Kick-off: motor module for a clip-on bicycle friction drive

A city bicycle hire operator wants electric assist for its hilly routes. Staff will clip the unit above the rear tire in the morning and take it off at night, without tools. The operator owns the units, and its own workshop repairs them with hand tools, so whatever wears must be renewable there. Battery, radio throttle and mount already exist. We design the module whose powered roller drives the tire.

**Drive.** 36 V from a pack with an XT60 plug. 750 W at the roller for 20 s, 250 W continuously, assist up to 32 km/h. On a wet tire it must notice slip and correct it by itself. The roller must reach the tire within 2 s of the call and stand at least 4 mm clear when off.

**Fit.** Tires are 700 mm in diameter and up to 45 mm wide. The mount is a forward-pointing nose, flat underneath. Over 69 mm it tapers from 33 x 15 mm to 14 x 12.5 mm. Each flank has a 5.6 mm hole, 7 mm deep, with its mouth 53 mm from the tip; it runs inward and toward the tip, 28° off square to the centre line. The wheel's axle lies 293 mm behind and 321 mm below the tip's underside.

**Size.** With the roller retracted, at most 115 mm wide, 115 mm high and 170 mm long. At most 1.5 kg, since staff carry several at once.

**Conditions.** Rain, tire spray and road salt, -10 to 40 °C.

**Safety.** One press by hand on the unit must cut the drive, whatever the software does. With a flat battery, staff must still be able to take the roller off the tire.

**Making.** 300 a year at a build cost of 700 euros. The maker is a small engineering job shop with 12,000 euros for tooling and two fitters, who can give each unit about three hours.

## Design

## What the tire asks for

At 32 km/h, or 8.9 m/s, 750 W is a thrust of 750 / 8.9 = 84 N. For wet rubber on rubber I assume a friction coefficient of 0.5, so the roller must press with about 170 N. Thrust and pressure together load it with √(170² + 84²) = 190 N.

A 55 mm roller then needs 84 x 0.0275 = 2.3 N m at 3,090 rpm. I specify the motor for 2.4 N m peak and 1 N m continuous, which is 1 x 323 rad/s = 323 W.

## The motor is the roller

A separate motor with a belt to the roller would be easy to buy. But a second 50 mm cylinder ahead of the roller would take the length from 153 to about 200 mm, against 170 allowed. So the motor turns inside out. A 12-slot stator stands still on an aluminium base, and a 50 mm steel can with 14 magnets runs round it, with a 42 mm wide rubber belt on the outside. There is no gearing.

The can's 2.25 mm wall also carries the magnets' flux, which rules out aluminium there. The end bell is aluminium, to save mass, and is pressed into the can with at least 0.035 mm of interference. Cooling by 40 K, to -20 °C, takes away 12e-6 x 45.5 x 40 = 0.022 mm, so it stays tight. On the shaft its hub is 0.04 mm tight, of which 100 K of heat takes 6e-6 x 8 x 100 = 0.005 mm; the tolerances there are still to be set.

An 8 mm stainless shaft runs in two bearings in the base and a third in the far side plate. Even if the third carried nothing, bending at the bell's face would be 190 x 18.2 / 50.3 = 69 MPa. The shoulder's notch may double this; 303 steel endures about 240 MPa. A slip's higher pressure is still to be worked out.

## Pressing on, and letting go

The case hangs on a pivot 44 mm from the roller's axis and swings 30°. At rest the roller stands 5.4 mm off the tire. It touches after 9° and can sink 9 mm into the tire at full swing.

A spring could press it, but would need a second device to lift it off, and could not press harder when the roller slips. A plain gearmotor would need current all the time to hold. I choose a worm, which does both jobs.

The tire's push has its longest lever about the pivot, 32 mm, at first touch: 170 x 0.032 = 5.4 N m. The 12 V gearmotor gives 0.5 N m at 54 rpm. Through a 1:1 gear pair and a single-start worm on a 44-tooth sector, at an assumed 36% efficiency, that is 0.5 x 44 x 0.36 = 8 N m. The speed is 54 / 44 rpm, or 7.4° a second, so the tire is reached in 1.2 s.

At 8 N m the worm takes 8,000 / 33 = 242 N along its axis. The tire's pressure pushes it down, so a thrust bearing lies under it. At full swing the roller's own thrust outweighs this: 84 x 0.068 - 170 x 0.017 = 2.8 N m, or 85 N upward, which the worm's upper ball bearing takes. The sector is phosphor bronze and the worm C45 steel. The sector's lower edge is cut back to stand 0.5 mm off the printed fender at rest, since a gap of 0.1 mm could be lost in the scatter of prints.

## A frame that sets its own mesh

If the printed case held pivot and worm, the scatter of prints would swallow the worm's 0.16 mm of backlash. So two 5 mm aluminium plates, 56 mm apart, carry pivot, motor and worm. A milled deck ties them together. Four dowels fix the deck between the plates and two more fix the worm's housing on it. The fitters then adjust nothing, which saves labour. But the worm's upper bearing sits in that printed housing, so its seat must be reamed in one jig with the dowel holes. The plates are laser-cut, and only their seats, threads, countersinks and stop slots are machined.

A 5 mm dowel in arc slots in both plates stops the swing at each end.

## Holding on to the nose

The tire pushes the module up and forward at 45°, so 170 x 0.71 = 120 N tries to pull it off the nose, 60 N on each of two latch pins. Pinching two paddles withdraws the pins. They lean 28° with the mount's holes. A pull that bears at a hole's mouth therefore turns the lever shut, though by a lever arm of only about 3 mm. In a slip the worm can press with up to 8 / 0.017 = 470 N at full swing, and the roller's thrust can add to that, so the latch must be proved at full pressure on a shaken mount, and its levers locked if they creep.

The head is printed nylon. Its four bolts clamp through steel sleeves, so creep of the nylon does not slacken them.

## Measuring slip

Motor speed alone cannot show slip, and a sensor on each bicycle would mean fitting the whole fleet. A 28 mm wheel on two sprung arms therefore runs on the tire behind the roller. On the tire the arms stand 22 to 49° above their lower stop. There the springs give 28 to 41 N mm each, so at least 2 x 28 / 25 = 2.2 N on the tire. The controller compares both speeds and presses harder when they part.

## Nylon where a mould won't pay

The product has 19 different nylon pieces. The whole tooling budget would leave 12,000 / 19 = 630 euros for each mould, which buys none. All are printed in PA12 powder, and M3 screws that end in them get threaded inserts. Bearing and dowel seats are reamed, since the powder's surface can't hold a fit. The one mould is for the drive belt. Shafts, pins and sleeves are turned from stainless bar.

## Water, wires and the stop

A fender stands 2.5 mm off the belt, and 1.4 mm where it passes the sector, behind a scraper at 1.1 mm, so what passes the scraper also passes the fender. Roller and speed wheel have lip-sealed bearings. Four slots drain the nose.

The control board stands in the nose, with its transistors on a thermal pad against an aluminium spreader, which is screwed to the deck. The three motor wires have a keyed plug, and no two signal sockets have the same number of pins. Only the lamp and stop lead crosses the pressure pivot. The speed wheel's lead passes its arm's pivot in a loop.

A tab on the front breaks a normally closed loop. This clears a latch that cuts the supply of the gate drivers and the gearmotor, without the processor.

With a flat battery, a 4 mm hex key turns the knob on top of the worm, at most 30 x 44 / 360 = 3.7 turns. Staff carry no tools, so the key rides in two lugs on the left shell. A press fit in the nylon could take hundreds of newtons to draw, so the key is loose in the lugs, and 12 mm of rubber hose, cemented between them, holds it. The key stretches the hose by 7%. At an assumed 4 MPa its 1.5 mm wall then pulls with 4 x 0.07 x 1.5 x 12 = 5 N, and presses on the key with 2π x 5 = 31 N. At a friction of 0.7 the key comes out at 31 x 0.7 = 22 N. Its short arm reaches 7 mm out from the flank, with 25 mm of room behind it for a fingertip.

## Building and repairing it

Motor, worm drive, bracket and head are built separately. The motor goes on the left plate, then fender, pivot and bracket, then the right plate. The worm drive slides in from the front and is dowelled. The third bearing finds its place on the shaft and is bonded there. Speed wheel, boards and leads follow in the open, then the shells and the key, and last the head with four bolts.

To renew a worn belt, the workshop takes off the head, the shells, the speed wheel and the right plate, opens a circlip, draws the rotor and takes off its cap. The belt is a spare of its own, held by rubber cement that goes on wet, so that the belt slides into place. The workshop slits and peels the old one and scrapes the can. If only 20 mm of the belt's length carried the thrust, the cement would bear 84 / (20 x 42) = 0.1 MPa.

For the two bearings in the base, the workshop gets a hand-screwed puller with jaws for 8 mm bores. Their 1.2 mm outer rings, squeezed by 0.01 mm, press on their seats with at most 206,000 x 0.01 / 16 x 1.2 / 8 = 19 MPa. On π x 16 x 5 = 251 mm², at a friction of 0.2, they come out at 19 x 251 x 0.2 = 950 N. The third is bonded with a retaining compound of at most 10 MPa, rated to 150 °C. Its seat runs through the plate, so an M6 screw with a washer and a sleeve presses it out with 10 x 251 = 2,500 N.

## Check against the brief

- **Power, 750 W and 250 W:** torque and speed fit on paper; heating is to be tested. The XT60 socket is rated for 30 A, against 26 A peak.
- **32 km/h:** needs 3,090 rpm, and the motor is specified for 3,100; to be tested under load.
- **Slip on a wet tire:** to be tested. The coefficient of 0.5 is my assumption.
- **On the tire within 2 s:** 1.2 s at rated speed, met.
- **4 mm clear when off:** 5.4 mm as drawn. Whether the mount's play and the tire's run-out leave enough of the 1.4 mm to spare is to be worked out. The speed wheel stays on the tire and drags slightly.
- **Tire of 45 mm:** met, with 5.5 mm on each side between the plates.
- **Mount:** the socket has the nose's nominal sizes; the play is to be tested on real mounts. If it prints 0.1 mm too low, the nose stops 0.1 x 69 / 2.5 = 2.8 mm short and the pins miss their holes, so the socket must get a clearance.
- **Clipping on without tools:** the paddles need only a hand, but latching isn't shown until the socket has that clearance.
- **Size:** met, about 103 x 101 x 153 mm over key lugs, socket boss, tab and speed wheel arms.
- **1.5 kg:** estimated at 1.2 to 1.3 kg, to be weighed.
- **Rain, salt and -10 to 40 °C:** the end bell's fit in the can holds on paper, that on the shaft awaits its tolerances; the bearings' seats, sealing and corrosion are to be tested.
- **Stop by hand:** laid out in the circuit, to be tested. The worm leaves the roller pressed on the tire, so it drags until it is wound back.
- **Flat battery:** the key also turns the gearmotor backwards through its gearbox; the effort is to be tested. The key rides on the unit; its hold when shaken and the pull that draws it, also in frost and after months in place, are to be tested.
- **Repair with hand tools:** met on paper for the belt and the motor's bearings, by the forces above. Both bonds are to be tested at the motor's own heat. The worm's knob is bonded too, and a way to free it, so as to renew worm and upper bearing, must be worked out.
- **700 euros:** not costed. Printing, laser-cut plates and dowelled assembly serve it.
- **12,000 euros of tooling:** not costed; one belt mould and some drilling jigs.
- **Three hours:** to be tested.

Two more weak spots remain. The worm holds only while its friction stays above about 0.08, and grease with vibration may come near that. The gearmotor's gearbox must be shown to hold it then, or a brake be added. The gap under the head closes as the case retracts. I limit that movement to 3 N m, but this is still 3,000 / 55 = 55 N on a finger just inside the head's front edge. The worm then keeps it pinched, so the controller must reopen the gap as soon as the gearmotor stalls short of home. But it finds home by stalling too, so home needs a sensor, or a finger passes for the stop. This need is missed: the sensor's kind, its place between head and case and its link to the control board are to be worked out. Once the stop tab is pressed the gearmotor is dead, and the key must free the finger. The force nearer the pivot is higher and must be measured. The model that follows has neither this sensor nor the socket's clearance nor a lock on the latch's levers, and finger and latch both hold up its release.

design.py (build123d, millimetres) builds the pieces and their assembly, and ends with product, the parts list, where each made piece names the folder of its shop programs. Its other words: bodies: what moves as one, the first standing still; joins: how the copies of a body hold; joints: a tree, each at 0 in the pose drawn; stops: copies that meet at the end of a range; couples: gears, screws, belts and cables; followers: pushed along until they touch; springs: their two ends; cables: drawn only; order: each copy with the way it comes from, and how far; show: about six seconds of the product at work; stands: false if it is held, hung or bolted down; mounted: what a wall, door or bench holds; part_of: the larger machine; in_place: wound, tied or threaded where it sits; carries: the load of its use; yearly: how many are made in a year; spec: the ratings, loads, sizes and flows of such a product; turn: leaves its place by turning; drives: what moves each axis; tools: tool points with their payload; tolerances: datums, sizes and fits that matter, by piece. Part 1 of 4:

FILE: design.py
"""Motor module of a clip-on friction drive for bicycles and scooters.

The head stays on the vehicle's mount. The case hangs under it on a pivot, and a worm swings it until the
belted motor presses on the tire. x runs along the wheel's axle, y from the front face to the rear.
"""
import functools
import math

from build123d import *


UP = (Align.CENTER, Align.CENTER, Align.MIN)
SIDES = (-1, 1)
LEAD_IN, GLUE_GAP = 0.4, 0.1
TIGHT, BEARING_TIGHT, NYLON_TIGHT = 0.02, 0.01, 0.1  # how far a press seat is under size: pins in metal, ball bearings, pins in nylon
SLIP = 0.02  # how far a dowel's sliding seat is over size


def polar(centre, radius, angle):
    """The point at that radius and angle from a centre, in the centre's plane."""
    return centre[0] + radius * math.cos(math.radians(angle)), centre[1] + radius * math.sin(math.radians(angle))


def turned(point, centre, angle):
    dx, dy = point[0] - centre[0], point[1] - centre[1]
    return polar(centre, math.hypot(dx, dy), math.degrees(math.atan2(dy, dx)) + angle)


# ---- Axes; a place on a side face is (y, z)
PIVOT = (89, 71)  # pressure pivot
SWING = 30
SWING_ARM, REST_LEAN = 44, 10  # pivot to roller, and its lean ahead of plumb when retracted
ROLLER = polar(PIVOT, SWING_ARM, 270 - REST_LEAN)
ARM_PIVOT, ARM_LENGTH, ARM_DROOP, ARM_LIFT = (103, 30), 25, -20, 55  # speed wheel arms
WHEEL = polar(ARM_PIVOT, ARM_LENGTH, ARM_DROOP)
TIRE_R, TIRE_TOUCH, TIRE_WAY = 350, 9, 315  # the mount is set so that the roller meets the tire at this swing, with the wheel's axle this way from it

# ---- Case
CASE_W, CASE_H, CASE_DEPTH, WALL = 86, 78, 131, 2.5
FACE_R, CORNER_R, SHOULDER_R, CHIN_R = 110, 24, 17, 12
SEAM_Y, BLEND_Y, TAIL_R = 27, 33, 16
SHOULDERS = [(SEAM_Y, SHOULDER_R), (BLEND_Y, 33), (41, 33), (46, 28), (CASE_DEPTH + 5, 28)]  # y and radius: they drop under the pinched paddles
BOSS_AT, BOSS_FACE_R, BOSS_ROOT_R, BOSS_X = (39, 22), 14.2, 18, 50.7  # side boss round the battery socket
BOSS_BLEND_AT, BOSS_BLEND_R = (35.5, 20.5), 17  # its foot runs out forward and down
HEAD_SEAT_D, CLEAR_M3, CLEAR_M4, INSERT_D, INSERT_L = 6.1, 3.4, 4.5, 4, 4
TOP_SCREWS = [(s * 11.5, 73) for s in SIDES]  # (x, z)
MID_SCREWS = [(-35.5, 42.3), (35.5, 37.5)]
LOW_SCREWS = [(s * 35.4, 9.2) for s in SIDES]
TOP_SEAT_Y, MID_SEAT_Y, LOW_SEAT_Y = 15, 13, 17
TOP_LUG_R, MID_LUG_R, MID_LUG_Y, LOW_LUG_R = 4, 4.9, 10.8, 5.8
FEET, FOOT_BACK = [(5, 12.5), (22, 11.5), (38, 6.5), (52, 2), (68, 4), (88, 12.5)], 0.3  # the chin fills out into a foot at each corner: angle round the corner, and radius
FOOT_NOTCH, FOOT_NOTCH_D, FOOT_NOTCH_Y = (33, 1.2), 5, 13
CHIN_BULGE = (-19, 15, 8.5)  # the chin is straight and fuller ahead of the gearmotor: x from, x to, radius
RECESS_X, RECESS_Z, RECESS_D, RECESS_DEEP = 24.5, (11.9, 53.5), (5, 4.4), (0.6, 1.4)
POCKET_X, POCKET_RADII, POCKET_DEEP = (22, 23.2), (3.8, 3.9), 0.5  # the D-shaped pocket round each upper recess: its straight side and its middle
BADGE_Z, BADGE_D, BADGE_BORE, BADGE_PROUD, DOT_AT, DOT_D = 39, 31.5, 24.6, 0.6, (12, 53.6), 7.4
TIRE_GAP, FLOOR_END_Y = 56.6, 39  # opening for tire and roller; the floor clears the tire by 4 at full swing
BULKHEAD_Y, SILL_T, SHELL_PLAY, WHEEL_LEAD_Z = (88.3, 89.7), 1.7, 0.3, 47.3  # they close the channels beside the plates against spray
DRAINS_X, DRAIN_Y, DRAIN_W = (-18, -6, 6, 18), (7, 13), 2  # slots under the chin, the lowest place at any swing
SHELL_SCREWS = [(63, 13), (62, 47), (101, 54)]  # side shells to the plates
SHELL_SEAT_X = 36
KEY_HEX, KEY_ARMS, KEY_BEND_R = (4, 4.5), (70, 25), 6  # release key: across flats and corners, lengths over all, bend
KEY_X, KEY_AT, KEY_LUGS_Y = -48, (47, 30), [(75, 84), (96.1, 105)]  # it lies along the left flank, with its bend in front, and a fingertip fits behind its short arm
KEY_PLAY, KEY_GRIP = 0.5, (7, 12)  # it is loose in the lugs; a rubber hose between them, so wide and so long, holds it

# ---- Head
HEAD_Z, HEAD_FRONT_Y, HEAD_WALL_Y = 78.6, 30, 54
HEAD_PLAN = [(10.9, HEAD_FRONT_Y), (11.4, 38), (11.4, HEAD_WALL_Y), (23, HEAD_WALL_Y), (30, 66), (32.3, 82), (32.3, CASE_DEPTH)]  # right half
CROWN, CROWN_R, CAMBER_R, HEAD_EDGE_R = (100, 101), 620, 190, 2.4  # top of the dome, its radii along and across
SLOT_Z, SLOT_X, LEDGE_Y, LEDGE_X, LEDGE_TOP, LEDGE_NOSE_R = (81, 89.9), 15.3, 50.5, (11.8, 29), 94.2, 3.2
WINDOW_X, WINDOW_Y, WINDOW_Z = -9.4, 36, (80.3, 82.8)  # in the left flank
SOCKET_Y, SOCKET_FLOOR, SOCKET_FRONT, SOCKET_REAR = 62, 81.5, (14, 12.5), (33, 15)  # takes the mount's nose: width and height
HEAD_BOLTS = [(s * x, y) for x, y in ((15.5, 79.5), (19.5, 106)) for s in SIDES]
HEAD_BOLT_SEAT, HEAD_BOLT_WELL_D = 92, 9.6
SLEEVE_D, SLEEVE_BORE, SLEEVE_FLANGE, SLEEVE_SPIGOT, SLEEVE_SEAT_D = 7, 4.2, (9, 1), 3, 7.1  # the bolts clamp steel sleeves, which stand in the bracket
SLEEVE_SHOULDER, SLEEVE_FOOT = HEAD_BOLT_SEAT - SLEEVE_FLANGE[1], HEAD_Z - SLEEVE_SPIGOT
SPINE_TIP, SPINE_KNEE, SPINE_CREST, SPINE_R = (-0.2, 64.5), (12.6, 89), (HEAD_FRONT_Y, 96.9), 30
SPINE_HALF, SPINE_FLARE, SPINE_EDGE_R = 4.2, (0.095, 0.138), 2.6  # half width at the tip, and its growth along y and z
SPINE_GAP, SPINE_LIP_GAP, SPINE_FLOOR_GAP = 0.5, 0.6, 0.8  # at its flanks, under its tip and inside, to take up the scatter of prints and stop
SPINE_SCREWS, SPINE_SEAT_Z, TONGUE_Y, TONGUE_Z = [(s * 4.4, 24) for s in SIDES], 91.5, 20.5, 89.5
LAMP_Z, LAMP_Y, LAMP_BOARD_Y, LAMP_BOARD_Z, LAMP_BOARD = 87.2, 16.6, 17, 64, (8, 25, 1.6)
LAMP_SCREW_Z, LAMP_SOCKET_Z, SWITCH_Z, SWITCH_TRAVEL, TAB_PLAY = 81, 72, 69.5, 0.6, 0.3  # the switch's soft button breaks the contact half way in
TAB_Z, TAB_W, TAB_H, TAB_R, TAB_Y, TAB_COLLAR_Y = 67, 5.4, 4.2, 1.2, -4.5, 7.5
TAB_HEEL_Y, TAB_DOWEL, TAB_DOWEL_Z, TAB_DOWEL_MOUTH, TAB_DOWEL_SEAT = 9.5, (2, 10), 66, 5.7, 1.97  # a cross dowel stops the tab, so that no knock reaches switch or board
TAB_DOWEL_Y = TAB_HEEL_Y + TAB_PLAY + SWITCH_TRAVEL + TAB_DOWEL[0] / 2
LEAD_D, GROOVE_D, GROOVE_MOUTH, GROOVE_LIP = 2, 2.3, 1.5, 0.7  # the lamp's jacketed lead snaps into a lipped groove under the head
LAMP_LEAD, LAMP_LEAD_R, LAMP_LEAD_Z = [(0, TONGUE_Y), (3, 27), (12, 36), (12, 60)], 8, HEAD_Z + GROOVE_LIP + GROOVE_D / 2

# ---- Release levers (right one; a place in plan is (x, y))
LEVER_PIVOT, LEVER_TURN, LEVER_PLAY, LEVER_HUB_R, LEVER_DOWEL, DRIFT_D = (25.5, 84), 14, 0.3, 4.6, (3, 16), 1.8
LEVER_STOP_X, LEVER_REST_X, LEVER_END_Y = 21.8, 24.3, 127.5
# The pins lean, so that a pull on them closes the levers. They bite 3.4 into the mount's nose, whose two holes are 5.6 across, 7 deep
# and lean as the pins do; its lead-in grooves are 1 deep at most
LATCH_TIP, LATCH_Z, LATCH_LEAN, LATCH_D, LATCH_L, LATCH_NOSE, LATCH_SHANK = (8.6, 111.5), 88, 28, 5, 24, 0.5, (5.3, 16.5)
LATCH_SPRING_Y, LATCH_SPRING_X, LATCH_SPRING_D, LATCH_WIRE, LATCH_COILS, LATCH_SPRING_FREE = 69, (10, 27), 5.5, 0.8, 12, 21
PADDLE = [  # y, x from, x to, z from, z to, fullness
    (32.3, 41.1, 41.9, 86.3, 87.7, 2.1), (32.4, 40.2, 42.8, 84.7, 89.3, 2.2), (32.8, 38.2, 44.8, 81.2, 92.8, 2.5), (34.2, 35.6, 47.2, 77, 97, 2.9), (36.8, 33.2, 48.7, 75, 98.9, 3.3),
    (40, 31, 48.7, 75, 99, 3.5), (43.3, 29, 46.8, 76.3, 98.3, 3.6), (46.4, 27.3, 43.6, 78.2, 97.2, 3.7), (49, 26, 38.5, 80.3, 95, 3.8)]

# ---- Chassis, all
PLATE_X, PLATE_T = 28, 5  # inner faces of the side plates
PLATE_OUT, PLATE_CORNER = PLATE_X + PLATE_T, (48, 5)  # their outer faces, and their lower front corner
LOBE_R = CASE_H - PIVOT[1]
PIN_HEAD, PIN_THREAD, PIN_RELIEF = (12, 4), (6, 7.2), 1.85  # across flats and height; size and length
PLATE_WIRE_D, PLATE_WIRE_R = 11, 17.6
PIN_D, BUSH_D, BUSH_L, BUSH_FLANGE = 8, 10, 10, (15, 1)
BRACKET_W, BRACKET_Y, BRACKET_Z, BRACKET_SLOT = 53.8, (74, 114), 62, (8.2, 109.5, 3.4)  # slot: width, rear end, corner radius
STOP_AT, STOP_D, STOP_L, STOP_GRIP = (99.8, 66.2), 5, 60, 7  # the dowel slides through bracket and sector, and is tight only in the last 7
DECK_Y, DECK_Z, DECK_SCREW_Z, DECK_SCREWS_Y, DECK_CHAMFER = (21, 56.5), (42, 52), 47, (41, 49), (3.8, 30)  # the chamfer's width and angle: it clears the fender
DOWEL, DECK_DOWELS, DECK_DOWEL_DEEP = (2.5, 8), [(36.5, 49), (53.5, 49)], 4  # two in each plate fix the worm's distance from the pivot
FENDER_R, FENDER_T, FENDER_ARC, FENDER_BOSS_R, FENDER_BOSSES = 30, 1.4, (65, 218), 33.6, (125, 210)
SCRAPER_GAP, FENDER_FLAT = 1.1, (126, 1.1)  # the scraper is the narrowest place round the belt; under the sector the wall is flat: its way and thickness

# ---- Worm drive, all
# Worm, sector and gears are packed with waterproof EP grease, which the housing keeps in
WORM_MODULE, SECTOR_TEETH, WORM_PITCH_D, WORM_Z, SECTOR_T = 1.5, 44, 18, (61.5, 76.5), 8
SECTOR_CUT, WORM_BACKLASH = range(-4, 2), 0.06  # the teeth that the sector keeps, counted from the mesh
WORM_LEAD = math.pi * WORM_MODULE
LEAD_ANGLE = math.degrees(math.atan(WORM_MODULE / WORM_PITCH_D))
WORM = (0, PIVOT[0] - (WORM_MODULE * SECTOR_TEETH + WORM_PITCH_D) / 2)
GEAR_MODULE, GEAR_TEETH, GEAR_FACE, GEAR_HUB_D, GEAR_HUB_L, GEAR_BACKLASH, GEAR_WAY = 1, 18, 4.5, 13, 4.5, 0.1, 230
GEARMOTOR = polar(WORM, GEAR_MODULE * GEAR_TEETH, GEAR_WAY)
GEARMOTOR_Z, GEARMOTOR_D, GEARMOTOR_BOSS, GEARMOTOR_HOLES, GEARMOTOR_SHAFT = 49, 20, 7, 15, (4, 12)
GEARMOTOR_SCREW_HOLE = (2.9, 5.6)  # bore and countersink
GEAR_Z, FLAT_DEEP = WORM_Z[0] - GEAR_HUB_L - GEAR_FACE, 0.5
B684, B685, B688, THRUST = (4, 9, 4), (5, 11, 5), (8, 16, 5), (6, 12, 4.5)  # bore, outside, width
THRUST_Z = GEAR_Z - THRUST[2]
FOOT_BEARING_Z, NECK_BEARING_Z, WORM_END_PLAY = 43.3, 77.5, 0.2
KNOB_D, KNOB_Z, KNOB_FLUTES, WORM_TOP, WELL_R = 18, (84.6, 97.5), 10, 92, 9.7
HOOD_R, NECK_R, HOOD_SEAT_Z, HOOD_FOOT_T = 13, 8, 72, 3
HOOD_SCREWS, HOOD_FOOT_SCREW, HOOD_DOWELS = [(s * 15.5, WORM[1]) for s in SIDES], (6.5, 30), [(12.5, 37), (-25, 30)]
DAM_Y, DAM_H = (23, 24.5), 4.3  # turns rain on the deck aside, short of the control board

# ---- Roller motor
CAN_D, CAN_BORE, CAN_X, CAN_LIP_D = 50, 45.5, (-22.2, 22.5), 51.6  # its wall carries the magnets' flux from pole to pole
BELT_D, BELT_W, BELT_GROOVES, GROOVE_W, GROOVE_DEEP, BELT_STRETCH = 55, 42, 24, 1.6, 1.2, 1.5  # its diameter as fitted, and how much smaller it is moulded
STATOR_D, STATOR_BORE, STATOR_X, STATOR_SLOTS, END_TURNS = 41.5, 20, (-16, 14), 12, 3.5
AIR_GAP, POLES, MAGNET_ARC = 0.5, 14, 25.5  # the magnets abut all round, and stand on the bell's rim
BASE_D, BASE_X, BASE_PILOT_D, BASE_FACE_X = 42, (-30, 17), 20, -22
MOTOR_SCREW_R, MOTOR_SCREWS, WIRE_WAY, WIRE_HOLE_R, WIRE_HOLE_D = 16, (60, 150, 240, 330), 195, 15.8, 8.4
BELL_X, BELL_HUB_D, BELL_HUB_X, BELL_RIM_BORE, BELL_RING_R, BELL_SPOKES, BELL_VENT_D = (18.2, 23.5), 10.5, 27.5, 42.5, 15, 6, 8
BELL_HUB_TIGHT, BELL_SPIGOT_TIGHT = 0.04, 0.08  # the aluminium bell stays tight on the shaft when hot, and in the can in frost
CAP_X, SHAFT_X, CIRCLIP_GROOVE = 27, (-32.5, 33), (7.6, 0.9)
COLLAR_D, CIRCLIP_X = 10, BASE_X[0] - 1  # collar and circlip locate the rotor on the base's two bearings, with 0.2 of float
OUTER_SEAT_D = B688[1] + 2 * GLUE_GAP  # the third bearing finds its place on the shaft, and is bonded there

# ---- Speed wheel
WHEEL_D, BAND_T, BAND_W, BAND_STRETCH, WHEEL_W, AXLE_SEAT_D, AXLE_FLOAT = 28, 2, 8, 0.8, 11, 6.5, 0.15
ARM_WEB_X, ARM_BOSS_X, ARM_PIN_D, ARM_PIN_L = (37.2, 39.4), (6, 12), 4, 12
ARM_STOP_R, ARM_STOP_WAY, ARM_STOP_D = 13, 100, 3
ARM_STOP = polar(ARM_PIVOT, ARM_STOP_R, ARM_STOP_WAY + ARM_DROOP)
BRIDGE_R, BRIDGE_LEAN, BRIDGE_SECTION, BRIDGE_PITCH = 19, 40, (15.6, 7.2), 8.4  # bridge and encoder lean back from the axle, clear of the head; the wheel meets the tire first
BRIDGE_SEAT_W, BRIDGE_SEAT_DEEP = 6.5, 2  # the bridge screws' heads lie on an open step, with the room of a DIN 974 counterbore
COIL_R, COIL_WIRE, COIL_PITCH, COIL_X, COIL_PRELOAD, PEG_AT, PEG_D = 6, 0.8, 0.9, 33.6, 36, 9, 3
ARM_HUB_R, ARBOR_D = COIL_R + 1, 2 * COIL_R - 2  # the hub backs the coil, which stays clear of its arbor when wound up

# ---- Boards, all
SPREADER_WEB, SPREADER_BARS = (-22, -5), (14, DECK_Z[0], DECK_Z[1])  # x of its web; z of its lower bar's top and of its upper bar
SPREADER_DIP = (4.6, 8.6)  # z of the lower bar where it passes under the capacitors
BOARD_W, BOARD_Z, BOARD_T, BOARD_GAP = 58, (6, 61), 1.6, 3
BOARD_SCREWS = [(s * 25, z) for s in SIDES for z in (10, 57)]
SPREADER_T, SPREADER_SCREWS_X = 2, (11, 21)
BOARD_Y = DECK_Y[0] - SPREADER_T - BOARD_GAP  # the side that carries the parts
FET_X, FET_Z, FET_H = -17, [10.6 + 6.2 * k for k in range(6)], 1
ENCODER_X, ENCODER_Y, ENCODER_T, ENCODER_HOLES = 6.5, (-5.5, 15), 1, [(s * 3.6, 11.5) for s in SIDES]  # about the sensor's middle
ENCODER_RADII, ENCODER_MOUTH_X = (5, 2), 0  # corners at its nose and tail; the socket's mouth on its back
SENSOR_MAGNET, SENSOR_GAP, BEARING_CAP_D = (3, 2), 2.6, 19.2
SENSOR_PLAY, SENSOR_WALL, LID_H, SPOUT_X, SPOUT = 0.4, 1.3, 4.6, 4.4, (5, 3.5)  # well and lid round the speed wheel's encoder
PLUG_BODY, PLUG_FLANGE, PLUG_SCREWS = (8.4, 15.6, 16), (12, 27, 2.5), 20.6  # XT60E-M panel socket
SOCKET_X = BOSS_X - PLUG_FLANGE[2] - 2  # sunk, so that its screws don't stand out
PHASE_AT, PHASE_PITCH, PHASE_BODY, PHASE_LENGTHS = (-25.5, 26), 3.5, (5.2, 11.8), (3.5, 9.5, 19)  # MR30 pair: its socket's foot and nose, and the plug's end


# ======================================================================== helpers

def across(x):
    """The side plane at x, with (y, z) as its coordinates."""
    return Plane.YZ.offset(x)


def facing(y):
    """The front plane at y, with (x, z) as its coordinates; its normal points forward."""
    return Plane.XZ.offset(-y)


def level(z):
    return Plane.XY.offset(z)


def prism(plane, points, length, radius=0):
    """An outline, with round corners if asked, drawn out from a plane."""
    with BuildPart() as body:
        with BuildSketch(plane) as outline:
            with BuildLine():
                Polyline(*points, close=True)
            make_face()
            if radius:
                fillet(outline.vertices(), radius)
        extrude(amount=length, dir=plane.z_dir)
    return body.part


def rods(plane, places, d, length):
    """Round bars or bores of diameter d, drawn out from a plane."""
    with BuildPart() as body:
        with BuildSketch(plane):
            with Locations(*places):
                Circle(d / 2)
        extrude(amount=length)
    return body.part


def block(xs, ys, zs):
    return Solid.make_box(*(abs(b - a) for a, b in (xs, ys, zs)), Plane((min(xs), min(ys), min(zs))))


def spun(points):
    """A body of revolution about z from its (radius, z) outline."""
    with BuildPart() as body:
        with BuildSketch(Plane.XZ):
            with BuildLine():
                Polyline(*points, close=True)
            make_face()
        revolve(axis=Axis.Z)
    return body.part


def seats(plane, places, d, length):
    """Bores like rods, with a lead-in chamfer at the plane."""
    bore = spun([(0, 0), (d / 2 + LEAD_IN, 0), (d / 2, math.copysign(LEAD_IN, length)), (d / 2, length), (0, length)])
    return [bore.moved(plane.location * Pos(*place)) for place in places]


def both_halves(right):
    return [*right, *[(-x, y) for x, y in reversed(right)]]


def mirrored(part):
    with BuildPart() as other:
        add(part.mirror(Plane.YZ))
    return other.part


def near(shapes, point):
    return shapes.sort_by_distance(point)[0]


# ======================================================================== case

def front_plan(inset):
    """The case's front seen from above, so far inside its skin."""
    half, radius = CASE_W / 2 - inset, FACE_R - inset
    corner = FACE_R - math.sqrt(radius ** 2 - half ** 2)
    with BuildSketch() as plan:
        with BuildLine():
            ThreePointArc((-half, corner), (0, inset), (half, corner))
            Polyline((half, corner), (half, 2 * SEAM_Y), (-half, 2 * SEAM_Y), (-half, corner))
        make_face()
        fillet(plan.vertices().group_by(Axis.Y)[0], CORNER_R - inset)
    return plan.sketch


@functools.cache
def front_body(inset=0):
    with BuildPart() as body:
        extrude(Pos(0, 0, inset) * front_plan(inset), CASE_H - 2 * inset, dir=(0, 0, 1))
        for end, radius in ((-1, SHOULDER_R), (0, CHIN_R)):
            fillet([e for e in body.edges().group_by(Axis.Z)[end] if e.center().Y < 2 * SEAM_Y - 1], radius - inset)
        split(bisect_by=facing(SEAM_Y), keep=Keep.TOP)
    return body.part


def roof_z(y, below=0):
    """Behind the pivot the roof falls by the angle of the swing, so that it passes under the head."""
    return PIVOT[1] + (LOBE_R - below - (y - PIVOT[0]) * math.sin(math.radians(SWING))) / math.cos(math.radians(SWING))


@functools.cache
def rear_body(inset=0):
    half, top, back = CASE_W / 2 - inset, CASE_H - inset, CASE_DEPTH - inset
    ridge = PIVOT[0] + (LOBE_R - inset) * math.tan(math.radians(SWING / 2))
    with BuildPart() as shoulders:
        for y, radius in SHOULDERS:
            with BuildSketch(facing(y)) as section:
                with Locations((0, top)):
                    Rectangle(2 * half, top + 5, align=(Align.CENTER, Align.MAX))
                fillet(section.vertices().group_by(Axis.Y)[-1], radius - inset)
        loft(ruled=True)
    with BuildPart() as body:
        with BuildSketch(Plane.YZ) as side:
            rise = 20  # the roof's slope runs on past the top, which the shoulders then cut
            Polygon((0, inset), (back, inset), (back, roof_z(back, inset)), (ridge - rise, roof_z(ridge - rise, inset)),
                    (0, roof_z(ridge - rise, inset)), align=None)
            fillet(side.vertices().group_by(Axis.X)[-1], TAIL_R - inset)
        extrude(amount=half, both=True)
        fillet([e for e in body.edges() if abs(e.center().X) > half - 0.01 and e.center().Y > 1 and e.center().Z < top], CHIN_R - inset)
        add(shoulders.part, mode=Mode.INTERSECT)
    return body.part


@functools.cache
def side_boss():
    """The swelling on the right round the battery socket."""
    root = CASE_W / 2
    with BuildPart() as boss:
        with BuildSketch(Plane.XZ) as flank:
            with BuildLine():
                Polyline((BOSS_ROOT_R - 2.2, root + 2.5), (BOSS_FACE_R, BOSS_X), (0, BOSS_X), (0, root - 7), (BOSS_ROOT_R - 1, root - 7), (BOSS_ROOT_R, root - 1))
                RadiusArc((BOSS_ROOT_R, root - 1), (BOSS_ROOT_R - 2.2, root + 2.5), 12)
            make_face()
            fillet(near(flank.vertices(), (BOSS_FACE_R, BOSS_X, 0)), 0.8)
        revolve(axis=Axis.Z)
    with BuildPart() as blended:
        for x, place, radius in ((root - 3, BOSS_BLEND_AT, BOSS_BLEND_R), (root + 0.5, BOSS_BLEND_AT, BOSS_BLEND_R - 1), (BOSS_X - 2, BOSS_AT, BOSS_FACE_R)):
            with BuildSketch(across(x)):
                with Locations(place):
                    Circle(radius)
        loft(ruled=True)
        add(Plane((0, *BOSS_AT), x_dir=(0, 0, -1), z_dir=(1, 0, 0)) * boss.part)
    return blended.part


SPINE_BACK, SPINE_FLOOR = LAMP_BOARD_Y + LAMP_BOARD[2] + 0.3, LAMP_BOARD_Z - 0.5


def spine_wedge(grow):
    """The room between the spine's two flanks, grown by so much a side."""
    with BuildPart() as wedge:
        add(block((-20, 20), (-6, 34), (58, 102)))
        for s in SIDES:
            flank = Plane((s * (SPINE_HALF + grow), 0, SPINE_TIP[1]), z_dir=(s, -SPINE_FLARE[0], -SPINE_FLARE[1]))
            split(bisect_by=flank, keep=Keep.BOTTOM)
    return wedge.part


def spine_notch(wall):
    """The pocket in the front shell's shoulder that the spine lies in; with wall, the pocket's outside."""
    floor, back, tip = SPINE_FLOOR - SPINE_FLOOR_GAP - wall, SPINE_BACK + SPINE_FLOOR_GAP + wall, SPINE_TIP[1] - SPINE_LIP_GAP
    lip = [(-2, tip), (WALL, tip), (WALL, floor)] if not wall else [(-2, floor)]
    plug_room = [(back, LAMP_BOARD_Z - wall / 2), (back + 2.7, LAMP_BOARD_Z + 2.7 - wall / 2), (back + 2.7, LAMP_SOCKET_Z), (back + 5.3, CASE_H + 1)]
    with BuildPart() as notch:
        add(prism(across(-15), [*lip, (back, floor), *plug_room, (-2, CASE_H + 1)], 30))
        add(spine_wedge(SPINE_GAP + wall), mode=Mode.INTERSECT)
    return notch.part


def face_y(x):
    return FACE_R - math.sqrt(FACE_R ** 2 - x ** 2)


def make_front_shell():
    upright = lambda inset: extrude(Pos(0, 0, -1) * front_plan(inset), CASE_H, dir=(0, 0, 1), mode=Mode.PRIVATE)
    with BuildPart() as inner:  # lugs of the upper screws, the pocket's walls and pads behind the recesses
        add(rods(facing(SEAM_Y), TOP_SCREWS, 2 * TOP_LUG_R, SEAM_Y))
        add(spine_notch(1.2))
        for x, z in MID_SCREWS:
            add(block((x, 1.3 * x), (MID_LUG_Y + 1, SEAM_Y), (z - MID_LUG_R + 1, z + MID_LUG_R - 1)))
        add(rods(facing(face_y(RECESS_X) + WALL + 1.5), [(s * RECESS_X, z) for s in SIDES for z in RECESS_Z], 7, 6))
        add(front_body(WALL / 2), mode=Mode.INTERSECT)
    with BuildPart() as corners:  # lugs of the lower screws
        add(rods(facing(SEAM_Y), LOW_SCREWS, 2 * LOW_LUG_R, SEAM_Y))
        add(upright(0.15), mode=Mode.INTERSECT)
    with BuildPart() as feet:  # they run out into the chin
        x = CASE_W / 2 - CORNER_R
        y = FACE_R - math.sqrt((FACE_R - CORNER_R) ** 2 - x ** 2)
        for angle, radius in FEET:
            with BuildSketch(Plane((x, y, 0.2), x_dir=polar((0, 0), 1, angle - 90), z_dir=polar((0, 0), 1, angle + 180))) as section:
                with Locations((CORNER_R - FOOT_BACK, 0)):
                    Rectangle(14, 14, align=(Align.MAX, Align.MIN))
                fillet(section.vertices().group_by(Axis.X)[-1].sort_by(Axis.Y)[0], radius)
        loft()
        mirror(about=Plane.YZ)
    with BuildPart() as chin:
        x0, x1, radius = CHIN_BULGE
        for x, r, back in ((x0 - 10, CHIN_R + 1, 0.6), (x0, radius, 0.3), (x1, radius, 0.9), (x1 + 12, CHIN_R + 1, 0.6)):
            with BuildSketch(across(x)) as section:
                with Locations((face_y(x) + back, 0.15)):
                    Rectangle(16, 16, align=(Align.MIN, Align.MIN))
                fillet(near(section.vertices(), (0, 0, 0)), r)
        loft(ruled=True)
    with BuildPart() as waist:
        add(rods(facing(SEAM_Y), MID_SCREWS, 2 * MID_LUG_R, SEAM_Y - MID_LUG_Y))
        fillet(waist.edges().group_by(Axis.Y)[0], 0.8)
    with BuildPart() as badge:
        with BuildSketch(facing(WALL)):
            with Locations((0, BADGE_Z)):
                Circle(BADGE_D / 2)
                Circle(BADGE_BORE / 2, mode=Mode.SUBTRACT)
            with Locations(DOT_AT):
                Circle(DOT_D / 2)
        extrude(amount=2 * WALL)
        add(upright(-BADGE_PROUD), mode=Mode.INTERSECT)
    with BuildPart() as pockets:
        for s in SIDES:
            with BuildSketch(facing(SEAM_Y)) as outline:
                with Locations((s * POCKET_X[1], RECESS_Z[1])):
                    Ellipse(*POCKET_RADII)
                with Locations((s * (POCKET_X[0] - 2), RECESS_Z[1])):
                    Rectangle(4, 10, mode=Mode.SUBTRACT)
                fillet([v for v in outline.vertices() if abs(abs(v.X) - POCKET_X[0]) < 0.01], 1)
            extrude(amount=SEAM_Y)
        add(upright(POCKET_DEEP), mode=Mode.SUBTRACT)
    with BuildPart() as shell:
        add([front_body(), chin.part, feet.part])
        add(side_boss() & block((0, 60), (0, SEAM_Y), (0, CASE_H)))
        add(front_body(WALL), mode=Mode.SUBTRACT)
        add([inner.part, corners.part, waist.part, badge.part])
        add(spine_notch(0), mode=Mode.SUBTRACT)
        for places, seat in ((TOP_SCREWS, TOP_SEAT_Y), (MID_SCREWS, MID_SEAT_Y), (LOW_SCREWS, LOW_SEAT_Y)):
            add(rods(facing(seat), places, HEAD_SEAT_D, seat + 1), mode=Mode.SUBTRACT)
            add(rods(facing(SEAM_Y), places, CLEAR_M3, SEAM_Y - seat), mode=Mode.SUBTRACT)
        for s in SIDES:
            for z, d, deep in zip(RECESS_Z, RECESS_D, RECESS_DEEP):
                with Locations(facing(face_y(RECESS_X) + deep) * Pos(s * RECESS_X, z)):
                    Cone(d / 2 - 0.2, d / 2 + 0.8, 4, align=UP, mode=Mode.SUBTRACT)
        add(pockets.part, mode=Mode.SUBTRACT)
        add(rods(facing(FOOT_NOTCH_Y), [(s * FOOT_NOTCH[0], FOOT_NOTCH[1]) for s in SIDES], FOOT_NOTCH_D, FOOT_NOTCH_Y), mode=Mode.SUBTRACT)
        with BuildSketch():
            with Locations(*[(x, sum(DRAIN_Y) / 2) for x in DRAINS_X]):
                SlotOverall(DRAIN_Y[1] - DRAIN_Y[0], DRAIN_W, rotation=90)
        extrude(amount=2 * WALL, mode=Mode.SUBTRACT)
    return shell.part


def side_shell(s):
    """One half of the case behind the seam; s is -1 on the left, 1 on the right."""
    places = [[p for p in group if s * p[0] > 0] for group in (TOP_SCREWS, MID_SCREWS, LOW_SCREWS)]
    half, open_x = CASE_W / 2, PLATE_OUT + 0.4
    with BuildPart() as posts:  # they seat on the side plate
        add(rods(across(s * PLATE_OUT), SHELL_SCREWS, 9, s * (half - PLATE_OUT)))
        add(rods(facing(BLEND_Y), places[0], 2 * TOP_LUG_R, BLEND_Y - SEAM_Y))
        (x, z), = places[1]
        add(block((x, s * half), (SEAM_Y, BLEND_Y), (z - MID_LUG_R + 1, z + MID_LUG_R - 1)))  # web of the middle lug
        add(block((s * (PLATE_OUT + SHELL_PLAY), s * half), BULKHEAD_Y, (0, PIVOT[1])))
        edge, under = PLATE_CORNER[0] - SHELL_PLAY, PLATE_CORNER[1] - SHELL_PLAY  # the sill runs along the fender's apron and under the plate
        sill = [(FLOOR_END_Y - 1, 0), (BULKHEAD_Y[1], 0), (BULKHEAD_Y[1], under), (edge + 1.8, under), (edge, under + 1.8), (edge, under + 3), (FLOOR_END_Y - 1, WALL + 1)]
        add(prism(across(s * TIRE_GAP / 2), sill, s * SILL_T))
        add(block((s * TIRE_GAP / 2, s * half), BULKHEAD_Y, (0, under)))
        add(rear_body(WALL / 2), mode=Mode.INTERSECT)
    with BuildPart() as blister:  # covers the end of the pivot pin
        add(rods(across(s * open_x), [PIVOT], 19, s * (half - 0.2 - open_x)))
        fillet(blister.edges().filter_by(GeomType.CIRCLE).sort_by(Axis.X)[min(-s, 0)], 2)
    with BuildPart() as shell:
        add(rear_body())
        if s > 0:
            add(side_boss() & block((0, 60), (SEAM_Y, CASE_DEPTH), (0, CASE_H)))
        add(rear_body(WALL), mode=Mode.SUBTRACT)
        split(bisect_by=Plane.YZ, keep=Keep.TOP if s > 0 else Keep.BOTTOM)
        add([posts.part, blister.part])
        if s < 0:  # lugs for the release key
            key_z = KEY_AT[1]
            for front, rear in KEY_LUGS_Y:
                add(prism(facing(rear), [(1.5 - half, key_z - 6), (1.5 - half, key_z + 6), (KEY_X - 4, key_z + 3.5), (KEY_X - 4, key_z - 3.5)], rear - front, 1))
                add(seats(facing(front), [(KEY_X, key_z)], KEY_HEX[1] + KEY_PLAY, front - rear), mode=Mode.SUBTRACT)
        for group, radius in zip(places[1:], (MID_LUG_R, LOW_LUG_R)):
            add(rods(facing(BLEND_Y), group, 2 * radius, BLEND_Y - SEAM_Y))
        add(rods(facing(BLEND_Y), sum(places, []), INSERT_D, BLEND_Y - SEAM_Y), mode=Mode.SUBTRACT)
        with BuildSketch(across(s * PLATE_X)):
            with Locations(PIVOT):
                if s < 0:
                    RegularPolygon(PIN_HEAD[0] / 2 + 0.3, 6, major_radius=False)  # keeps the pin from turning in the plates
                else:
                    Circle(7.5)
        extrude(amount=s * (half - 2.2 - PLATE_X), mode=Mode.SUBTRACT)
        add(rods(across(s * PLATE_OUT), SHELL_SCREWS, CLEAR_M3, s * 12), mode=Mode.SUBTRACT)
        add(rods(across(s * SHELL_SEAT_X), SHELL_SCREWS, HEAD_SEAT_D, s * 16), mode=Mode.SUBTRACT)
        # Openings for the tire below and behind, and for worm housing, sector and bracket above
        add(block((-TIRE_GAP / 2, TIRE_GAP / 2), (FLOOR_END_Y, CASE_DEPTH + 1), (-1, BRACKET_Z)), mode=Mode.SUBTRACT)
        top = [(5, BLEND_Y + 0.4), (10.5, 37.5), (HOOD_R + 1, 43), (HOOD_R + 1, BRACKET_Y[0] - 4), (open_x, BRACKET_Y[0] - 1), (open_x, 112), (TIRE_GAP / 2, 118), (TIRE_GAP / 2, CASE_DEPTH)]
        add(prism(level(BRACKET_Z - 3), both_halves(top), 25), mode=Mode.SUBTRACT)
        if s > 0:
            with BuildSketch(across(BOSS_X)):  # the shell slips over the XT60E-M socket, which is wired before
                with Locations(BOSS_AT):
                    RectangleRounded(PLUG_FLANGE[0] + 2 * SHELL_PLAY, PLUG_FLANGE[1] + 2 * SHELL_PLAY, 5 + SHELL_PLAY)
            extrude(amount=PLATE_X - BOSS_X, mode=Mode.SUBTRACT)
            add(rods(across(PLATE_OUT), [ROLLER], BEARING_CAP_D + 2 * SHELL_PLAY, SENSOR_GAP + SHELL_PLAY), mode=Mode.SUBTRACT)
            add(block((PLATE_OUT, PLATE_OUT + GROOVE_D), BULKHEAD_Y, (WHEEL_LEAD_Z - GROOVE_D / 2, WHEEL_LEAD_Z + GROOVE_D / 2)), mode=Mode.SUBTRACT)
    return shell.part


def make_left_shell():
    return side_shell(-1)


def make_right_shell():
    return side_shell(1)


# ======================================================================== head

def lever_way():
    """The right lever's slot in plan: the lever rests on its rear wall and is pinched against its front wall."""
    stop = [turned((LEVER_STOP_X, y), LEVER_PIVOT, -LEVER_TURN) for y in (63, 79)]
    hub_x = LEVER_PIVOT[0] - LEVER_HUB_R - 0.6
    return [(SLOT_X, LEDGE_Y - 2), (SLOT_X, stop[0][1]), *stop, (hub_x - 0.1, LEVER_PIVOT[1]), (hub_x + 0.5, LEVER_PIVOT[1] + 4),
            (LEVER_REST_X, LEVER_PIVOT[1] + 12), (LEVER_REST_X, LEVER_END_Y + 0.8), (40, LEVER_END_Y + 0.8), (40, LEDGE_Y - 2)]


def latch_plane(s):
    """At the tip of a latch pin, looking along it toward the lever."""
    way = polar((0, 0), 1, LATCH_LEAN)
    return Plane((s * LATCH_TIP[0], LATCH_TIP[1], LATCH_Z), x_dir=(0, 0, 1), z_dir=(s * way[0], way[1], 0))


def lamp_lead_way():
    with BuildLine() as way:
        FilletPolyline(*LAMP_LEAD, radius=LAMP_LEAD_R)
    return way.wire()


def make_top_housing():
    with BuildPart() as dome:
        for y in (HEAD_FRONT_Y - 5, (HEAD_FRONT_Y + CASE_DEPTH) / 2, CASE_DEPTH + 5):
            crest = CROWN[1] - (y - CROWN[0]) ** 2 / (2 * CROWN_R)
            eaves = crest - 40 ** 2 / (2 * CAMBER_R)
            with BuildSketch(facing(y)):
                with BuildLine():
                    ThreePointArc((-40, eaves), (0, crest), (40, eaves))
                    Polyline((40, eaves), (40, HEAD_Z - 5), (-40, HEAD_Z - 5), (-40, eaves))
                make_face()
        loft()
    with BuildPart() as ledges:
        for z, top, nose in ((HEAD_Z - 3, SLOT_Z[0], 0.6), (SLOT_Z[1], LEDGE_TOP, LEDGE_NOSE_R)):
            with BuildPart(mode=Mode.PRIVATE) as ledge:
                with BuildSketch(across(LEDGE_X[0])) as side:
                    with Locations((LEDGE_Y, z)):
                        Rectangle(14.5, top - z, align=(Align.MIN, Align.MIN))
                    fillet(side.vertices().group_by(Axis.X)[0].sort_by(Axis.Y)[-1], nose)
                extrude(amount=LEDGE_X[1] - LEDGE_X[0])
                fillet([e for e in ledge.edges().filter_by(Plane.YZ) if e.center().Z > z + 0.1 and e.center().Y < LEDGE_Y + 14], 0.5)
            add(ledge.part)
        add(rear_body(CASE_H - HEAD_Z + 0.1), mode=Mode.SUBTRACT)  # the lower one follows the case's shoulder
    with BuildPart() as tongue:
        add(block((-12, 12), (TONGUE_Y, HEAD_FRONT_Y), (HEAD_Z, TONGUE_Z)))
        add(spine_wedge(-1.4), mode=Mode.INTERSECT)
    with BuildPart() as head:
        with BuildSketch(level(HEAD_Z)) as plan:
            Polygon(*both_halves(HEAD_PLAN), align=None)
            for k, radius in ((1, 30), (2, 0.5), (3, 9), (4, 30), (5, 60), (6, 4)):
                fillet([near(plan.vertices(), (s * HEAD_PLAN[k][0], HEAD_PLAN[k][1], 0)) for s in SIDES], radius)
        extrude(amount=CROWN[1] + 2 - HEAD_Z)
        add(dome.part, mode=Mode.INTERSECT)
        fillet([e for e in head.faces().sort_by(Axis.Z)[-1].edges() if e.center().Y > HEAD_FRONT_Y + 0.1], HEAD_EDGE_R)
        add([ledges.part, mirrored(ledges.part), tongue.part])
        add(prism(level(HEAD_Z), [(7, 31), (10.5, 31), (14.2, 35), (14.2, HEAD_WALL_Y + 1), (7, HEAD_WALL_Y + 1)], GROOVE_LIP + GROOVE_D + 1))  # rib over the lamp lead
        with BuildSketch(facing(SOCKET_Y)):
            with Locations((0, SOCKET_FLOOR + SOCKET_FRONT[1] / 2)):
                RectangleRounded(*SOCKET_FRONT, 2)
        for y, lead_in in ((CASE_DEPTH - 1, 0), (CASE_DEPTH, 1.4)):
            with BuildSketch(facing(y)):
                with Locations((0, SOCKET_FLOOR + SOCKET_REAR[1] / 2)):
                    RectangleRounded(SOCKET_REAR[0] + lead_in, SOCKET_REAR[1] + lead_in, 2)
        loft(ruled=True, mode=Mode.SUBTRACT)
        with BuildSketch(level(HEAD_Z)):  # well for the knob, which swings forward as it sinks
            SlotCenterPoint((0, WORM[1] - 2.7), WORM, 2 * WELL_R)
        extrude(amount=30, mode=Mode.SUBTRACT)
        add(block((-2.6, 2.6), (HEAD_FRONT_Y, WORM[1]), (TONGUE_Z, CROWN[1])), mode=Mode.SUBTRACT)  # room for the knob's hex key, until the flutes are clear of the well
        add(block((-12, WINDOW_X), (HEAD_FRONT_Y, WINDOW_Y), WINDOW_Z), mode=Mode.SUBTRACT)
        for s in SIDES:
            add(prism(level(SLOT_Z[0]), [(s * x, y) for x, y in lever_way()], SLOT_Z[1] - SLOT_Z[0]), mode=Mode.SUBTRACT)
            add(block((s * LEVER_REST_X, s * 40), (LATCH_TIP[1] + 0.5, LEVER_END_Y + 0.8), (SLOT_Z[1], LATCH_Z + 4.8)), mode=Mode.SUBTRACT)
            add(seats(level(HEAD_Z), [(s * LEVER_PIVOT[0], LEVER_PIVOT[1])], LEVER_DOWEL[0] - NYLON_TIGHT, LEVER_DOWEL[1]), mode=Mode.SUBTRACT)
            add(rods(level(SLOT_Z[1]), [(s * LEVER_PIVOT[0], LEVER_PIVOT[1])], DRIFT_D, 15), mode=Mode.SUBTRACT)  # to drive the dowel out
            add(rods(across(s * LATCH_SPRING_X[0]), [(LATCH_SPRING_Y, sum(SLOT_Z) / 2)], LATCH_SPRING_D + 0.8, s * 11), mode=Mode.SUBTRACT)
            for along, sway in ((0, 0.3), (LATCH_L - 3, 3.8)):  # the pin bears on this slot's rear wall, and swings forward as it withdraws
                with BuildSketch(latch_plane(s).offset(along)):
                    SlotCenterPoint((0, s * sway / 2), (0, s * sway), LATCH_D + 0.7)
            loft(ruled=True, mode=Mode.SUBTRACT)
        add(seats(level(SLEEVE_SHOULDER), HEAD_BOLTS, SLEEVE_D - NYLON_TIGHT, HEAD_Z - SLEEVE_SHOULDER), mode=Mode.SUBTRACT)
        add(rods(level(SLEEVE_SHOULDER), HEAD_BOLTS, HEAD_BOLT_WELL_D, 12), mode=Mode.SUBTRACT)
        add(rods(level(TONGUE_Z), SPINE_SCREWS, INSERT_D, -INSERT_L - 1.5), mode=Mode.SUBTRACT)
        for width, height in ((GROOVE_MOUTH, -2 * GROOVE_LIP), (GROOVE_D, GROOVE_D)):
            with BuildSketch(level(HEAD_Z + GROOVE_LIP)):
                SlotArc(lamp_lead_way(), width)
            extrude(amount=height, mode=Mode.SUBTRACT)
        (x, y), roof = LAMP_LEAD[-1], LAMP_LEAD_Z + GROOVE_D / 2  # no lips where the lead bends in and out
        add(block((-2.4, 4.6), (TONGUE_Y, LAMP_LEAD[1][1]), (HEAD_Z, roof)), mode=Mode.SUBTRACT)
        add(prism(across(x - GROOVE_D / 2), [(y - 2, HEAD_Z - 1), (y + 10, HEAD_Z - 1), (y + 4, roof - 1), (y + 1, roof), (y - 2, roof)], GROOVE_D), mode=Mode.SUBTRACT)
        add(block((-2.4, 2.4), (TONGUE_Y, TONGUE_Y + 0.6), (HEAD_Z, TONGUE_Z)), mode=Mode.SUBTRACT)  # room for the lamp's leads and the board's screw
    return head.part


def make_spine():
    back, floor, switch_y = SPINE_BACK, SPINE_FLOOR, LAMP_BOARD_Y - TACT_SWITCH_HB - 0.5
    with BuildPart() as hollow:  # open to the rear, for the lamp board and the head's tongue
        add(prism(across(-12), [(LAMP_BOARD_Y, floor - 1), (HEAD_FRONT_Y, floor - 1), (HEAD_FRONT_Y, TONGUE_Z), (LAMP_BOARD_Y, TONGUE_Z)], 24))
        add(spine_wedge(-1.2), mode=Mode.INTERSECT)
    with BuildPart() as spine:
        with BuildSketch(Plane.YZ):
            with BuildLine():
                nose = RadiusArc(SPINE_TIP, SPINE_KNEE, SPINE_R)
                TangentArc(SPINE_KNEE, SPINE_CREST, tangent=nose % 1)
                Polyline(SPINE_CREST, (HEAD_FRONT_Y, HEAD_Z), (back, HEAD_Z), (back, floor), (WALL + 0.7, floor), (WALL + 0.7, SPINE_TIP[1]), SPINE_TIP)
            make_face()
        extrude(amount=15, both=True)
        add(spine_wedge(0), mode=Mode.INTERSECT)
        fillet(spine.edges().filter_by(GeomType.ELLIPSE), SPINE_EDGE_R)
        add(hollow.part, mode=Mode.SUBTRACT)
        add(rods(facing(LAMP_BOARD_Y), [(0, LAMP_Z)], 5.2, 12), mode=Mode.SUBTRACT)
        add(rods(facing(HEAD_FRONT_Y), [(0, LAMP_Z)], 6.2, HEAD_FRONT_Y - LAMP_Y + 1), mode=Mode.SUBTRACT)
        add(rods(facing(LAMP_BOARD_Y), [(0, LAMP_SCREW_Z)], 1.7, 7), mode=Mode.SUBTRACT)
        for half, y, top in ((TAB_W / 2 + 0.3, TAB_COLLAR_Y, SWITCH_Z + 2.3), (3.7, switch_y, SWITCH_Z + 5.3)):  # rooms of the collar and of the switch
            add(block((-half, half), (y, LAMP_BOARD_Y), (TAB_Z - TAB_H / 2 - 0.3, top)), mode=Mode.SUBTRACT)
        add(seats(across(-TAB_DOWEL_MOUTH), [(TAB_DOWEL_Y, TAB_DOWEL_Z)], TAB_DOWEL_SEAT, 2 * TAB_DOWEL_MOUTH + 2), mode=Mode.SUBTRACT)
        with BuildSketch(facing(TAB_COLLAR_Y)):  # the tab's guide
            with Locations((0, TAB_Z)):
                RectangleRounded(TAB_W + 0.6, TAB_H + 0.6, TAB_R + 0.3)
        extrude(amount=TAB_COLLAR_Y - TAB_Y, mode=Mode.SUBTRACT)
        add(block((-TAB_W / 2 + 0.6, TAB_W / 2 - 0.6), (TAB_Y, WALL + 0.7), (floor, TAB_Z)), mode=Mode.SUBTRACT)
        add(rods(level(SPINE_SEAT_Z), SPINE_SCREWS, HEAD_SEAT_D, 10), mode=Mode.SUBTRACT)
        add(rods(level(TONGUE_Z), SPINE_SCREWS, CLEAR_M3, 3), mode=Mode.SUBTRACT)
    return spine.part


def make_tab():
    with BuildPart() as tab:
        with BuildSketch(facing(TAB_COLLAR_Y)):
            with Locations((0, TAB_Z)):
                RectangleRounded(TAB_W, TAB_H, TAB_R)
        extrude(amount=TAB_COLLAR_Y - TAB_Y)
        fillet(tab.edges().group_by(Axis.Y)[0], 1)
        low, step, top, finger = TAB_Z - TAB_H / 2, TAB_DOWEL_Z + TAB_DOWEL[0] / 2 + 0.4, SWITCH_Z + 1.8, LAMP_BOARD_Y - TACT_SWITCH_H - TAB_PLAY
        collar = [(TAB_COLLAR_Y, low), (TAB_HEEL_Y, low), (TAB_HEEL_Y, step), (finger, step), (finger, top), (TAB_COLLAR_Y, top)]
        add(prism(across(-TAB_W / 2), collar, TAB_W))  # it keeps the tab in; its finger presses the switch, its heel meets the dowel
    return tab.part

def cushion(x0, x1, z0, z1, full):
    """A closed outline between an ellipse (full = 2) and a rectangle."""
    points = []
    for k in range(24):
        c, s = polar((0, 0), 1, 15 * k)
        reach = (abs(c) ** full + abs(s) ** full) ** (-1 / full) / 2
        points.append(Vector((x0 + x1) / 2 + (x1 - x0) * reach * c, (z0 + z1) / 2 + (z1 - z0) * reach * s))
    return Edge.make_spline(points, periodic=True, parameters=list(range(25)))


@functools.cache
def make_right_lever():
    low, high, outer = SLOT_Z[0] + LEVER_PLAY, SLOT_Z[1] - LEVER_PLAY, 30.5
    with BuildPart() as paddle:
        for y, x0, x1, z0, z1, full in PADDLE:
            with BuildSketch(facing(y)):
                with BuildLine():
                    add(cushion(x0, x1, z0, z1, full))
                make_face()
        loft()
    with BuildPart() as lever:
        stem = [(LEVER_STOP_X, LEVER_PIVOT[1]), (LEVER_STOP_X, 64), (24.6, 56), (26.6, 48.5), (30, 45), (36, 47), (31.5, 56), (29.5, LEVER_PIVOT[1]),
                (outer, LATCH_TIP[1]), (outer, LEVER_END_Y), (LEVER_REST_X, LEVER_END_Y), (LEVER_REST_X, LEVER_PIVOT[1] + 10)]
        add(prism(level(low), stem, high - low, 1))
        add(rods(level(low), [LEVER_PIVOT], 2 * LEVER_HUB_R, high - low))
        add(prism(level(high), [(LEVER_REST_X, LATCH_TIP[1] + 3), (outer, LATCH_TIP[1] + 3), *stem[9:11]], LATCH_Z + 4.4 - high, 1))
        add(paddle.part)
        add(seats(level(low), [LEVER_PIVOT], LEVER_DOWEL[0] + 0.3, high - low), mode=Mode.SUBTRACT)
        for x, flare in ((LATCH_SPRING_X[1], 0.1), (LEVER_STOP_X - 0.5, 2.4)):  # the spring's pocket flares, for the lever's turn
            with BuildSketch(across(x)):
                with Locations((LATCH_SPRING_Y, sum(SLOT_Z) / 2)):
                    SlotCenterToCenter(flare, LATCH_SPRING_D + 0.8)
        loft(ruled=True, mode=Mode.SUBTRACT)
        add(rods(latch_plane(1), [(0, 0)], LATCH_SHANK[0] - NYLON_TIGHT, LATCH_L + 5), mode=Mode.SUBTRACT)
    return lever.part


def make_left_lever():
    return mirrored(make_right_lever())


SLEEVE_OUTSIDE = [(SLEEVE_D - 0.8, SLEEVE_FOOT), (SLEEVE_D, SLEEVE_FOOT + 0.4), (SLEEVE_D, SLEEVE_SHOULDER), (SLEEVE_FLANGE[0], SLEEVE_SHOULDER), (SLEEVE_FLANGE[0], HEAD_BOLT_SEAT)]
SLEEVE_INSIDE = [(SLEEVE_BORE, SLEEVE_FOOT), (SLEEVE_BORE, HEAD_BOLT_SEAT - 0.3), (SLEEVE_BORE + 0.6, HEAD_BOLT_SEAT)]


def make_bolt_sleeve():
    with BuildPart() as sleeve:
        add(lathe_part(SLEEVE_OUTSIDE, SLEEVE_INSIDE))
    return sleeve.part


# ======================================================================== chassis and pivot

FENDER_SCREWS = [polar(ROLLER, FENDER_BOSS_R, a) for a in FENDER_BOSSES]
DECK_SCREWS = [(y, DECK_SCREW_Z) for y in DECK_SCREWS_Y]
MOTOR_HOLES = [polar(ROLLER, MOTOR_SCREW_R, a) for a in MOTOR_SCREWS]
WIRE_HOLE, PLATE_WIRE_HOLE = polar(ROLLER, WIRE_HOLE_R, WIRE_WAY), polar(ROLLER, PLATE_WIRE_R, WIRE_WAY)
ROTOR_SENSOR_SCREWS = [(ROLLER[0] - y, ROLLER[1] - x) for x, y in ENCODER_HOLES]
GEARMOTOR_SCREWS = [polar(GEARMOTOR, GEARMOTOR_HOLES / 2, GEAR_WAY + s * 90) for s in SIDES]


def stop_slot(stock=0):
    """The arc slot whose ends are the pivot's hard stops, with so much left on its walls."""
    radius, way = math.dist(STOP_AT, PIVOT), math.degrees(math.atan2(STOP_AT[1] - PIVOT[1], STOP_AT[0] - PIVOT[0]))
    short = math.degrees(0.2 / radius)
    with BuildSketch() as slot:
        SlotArc(Edge.make_three_point_arc(*[polar(PIVOT, radius, way - a) for a in (short, SWING / 2, SWING - short)]), STOP_D + 0.4 - 2 * stock)
    return slot.sketch


@functools.cache
def plate_outline(stock=0):
    """What both side plates share."""
    front, rear, (edge, foot) = DECK_DOWELS[0][0] - 3, ARM_PIVOT[0] + LOBE_R, PLATE_CORNER
    corners = [(rear, roof_z(rear)), (rear, 17), (98, foot), (edge, foot), (edge, DECK_Z[0] - 1), (front, DECK_Z[0] - 1), (front, DECK_Z[1] + 3), (60, 66), (77, 66)]
    lobe = [polar(PIVOT, LOBE_R, a) for a in (145, 100, 90 - SWING)]
    with BuildSketch() as plate:
        with BuildLine():
            Polyline(lobe[2], *corners, lobe[0])
            ThreePointArc(*lobe)
        make_face()
        fillet([near(plate.vertices(), (*p, 0)) for p in corners], 3)
        add(stop_slot(stock), mode=Mode.SUBTRACT)
    return plate.sketch


PLATE_SEATS = [(PIVOT, PIN_D), (ARM_PIVOT, ARM_PIN_D - TIGHT), (ARM_STOP, ARM_STOP_D - TIGHT), *[(p, DOWEL[0] + SLIP) for p in DECK_DOWELS]]  # reamed from the outer face
PLATE_HOLES = [(DECK_SCREWS, CLEAR_M4), (FENDER_SCREWS, CLEAR_M3), (SHELL_SCREWS, 3)]


def make_motor_plate():
    with BuildPart() as plate:
        extrude(plate_outline(), PLATE_T, dir=(0, 0, 1))
        for places, d in PLATE_HOLES + [([PLATE_WIRE_HOLE], PLATE_WIRE_D)]:
            add(rods(Plane.XY, places, d, PLATE_T), mode=Mode.SUBTRACT)
        for place, d in PLATE_SEATS:
            add(seats(Plane.XY, [place], d, PLATE_T), mode=Mode.SUBTRACT)
        add(seats(level(PLATE_T), [ROLLER], BASE_PILOT_D, -PLATE_T), mode=Mode.SUBTRACT)
        with Locations(*[Location((*p, 0), (180, 0, 0)) for p in MOTOR_HOLES]):
            CounterSinkHole(CLEAR_M4 / 2, 4.5, counter_sink_angle=90)
    return plate.part


def make_bearing_plate():
    with BuildPart() as plate:
        extrude(plate_outline(), PLATE_T, dir=(0, 0, 1))
        for places, d in PLATE_HOLES + [(ROTOR_SENSOR_SCREWS, 2)]:
            add(rods(Plane.XY, places, d, PLATE_T), mode=Mode.SUBTRACT)
        for place, d in PLATE_SEATS + [(ROLLER, OUTER_SEAT_D)]:
            add(seats(level(PLATE_T), [place], d, -PLATE_T), mode=Mode.SUBTRACT)
    return plate.part


def make_wire_bush():
    """Lines the motor wires' way through base and plate; its eccentric head keeps it from turning."""
    with BuildPart() as bush:
        add(rods(across(-PLATE_X), [WIRE_HOLE], WIRE_HOLE_D - GLUE_GAP, BASE_FACE_X + PLATE_X))
        add(rods(across(-PLATE_X), [PLATE_WIRE_HOLE], PLATE_WIRE_D - 0.3, -PLATE_T))
        add(rods(across(-PLATE_X), [WIRE_HOLE], WIRE_HOLE_D - 1.7, BASE_FACE_X + PLATE_X), mode=Mode.SUBTRACT)
        for x, place, d in ((-PLATE_X, WIRE_HOLE, WIRE_HOLE_D - 1.7), (-PLATE_OUT, PLATE_WIRE_HOLE, PLATE_WIRE_D - 2)):
            with BuildSketch(across(x)):
                with Locations(place):
                    Circle(d / 2)
        loft(mode=Mode.SUBTRACT)
    return bush.part


DECK_TAP_DEEP, DECK_FRONT_DEEP, DECK_FOOT_D, HOOD_DOWEL_DEEP = 7.2, 9, 7, DOWEL[1] - HOOD_FOOT_T
DECK_SEATS = [(WORM, THRUST[1] + 0.2, DECK_Z[1], THRUST_Z), (WORM, B684[1] - BEARING_TIGHT, THRUST_Z, FOOT_BEARING_Z),
              (GEARMOTOR, GEARMOTOR_D + 0.5, DECK_Z[0], GEARMOTOR_Z)]  # place, diameter, mouth, floor
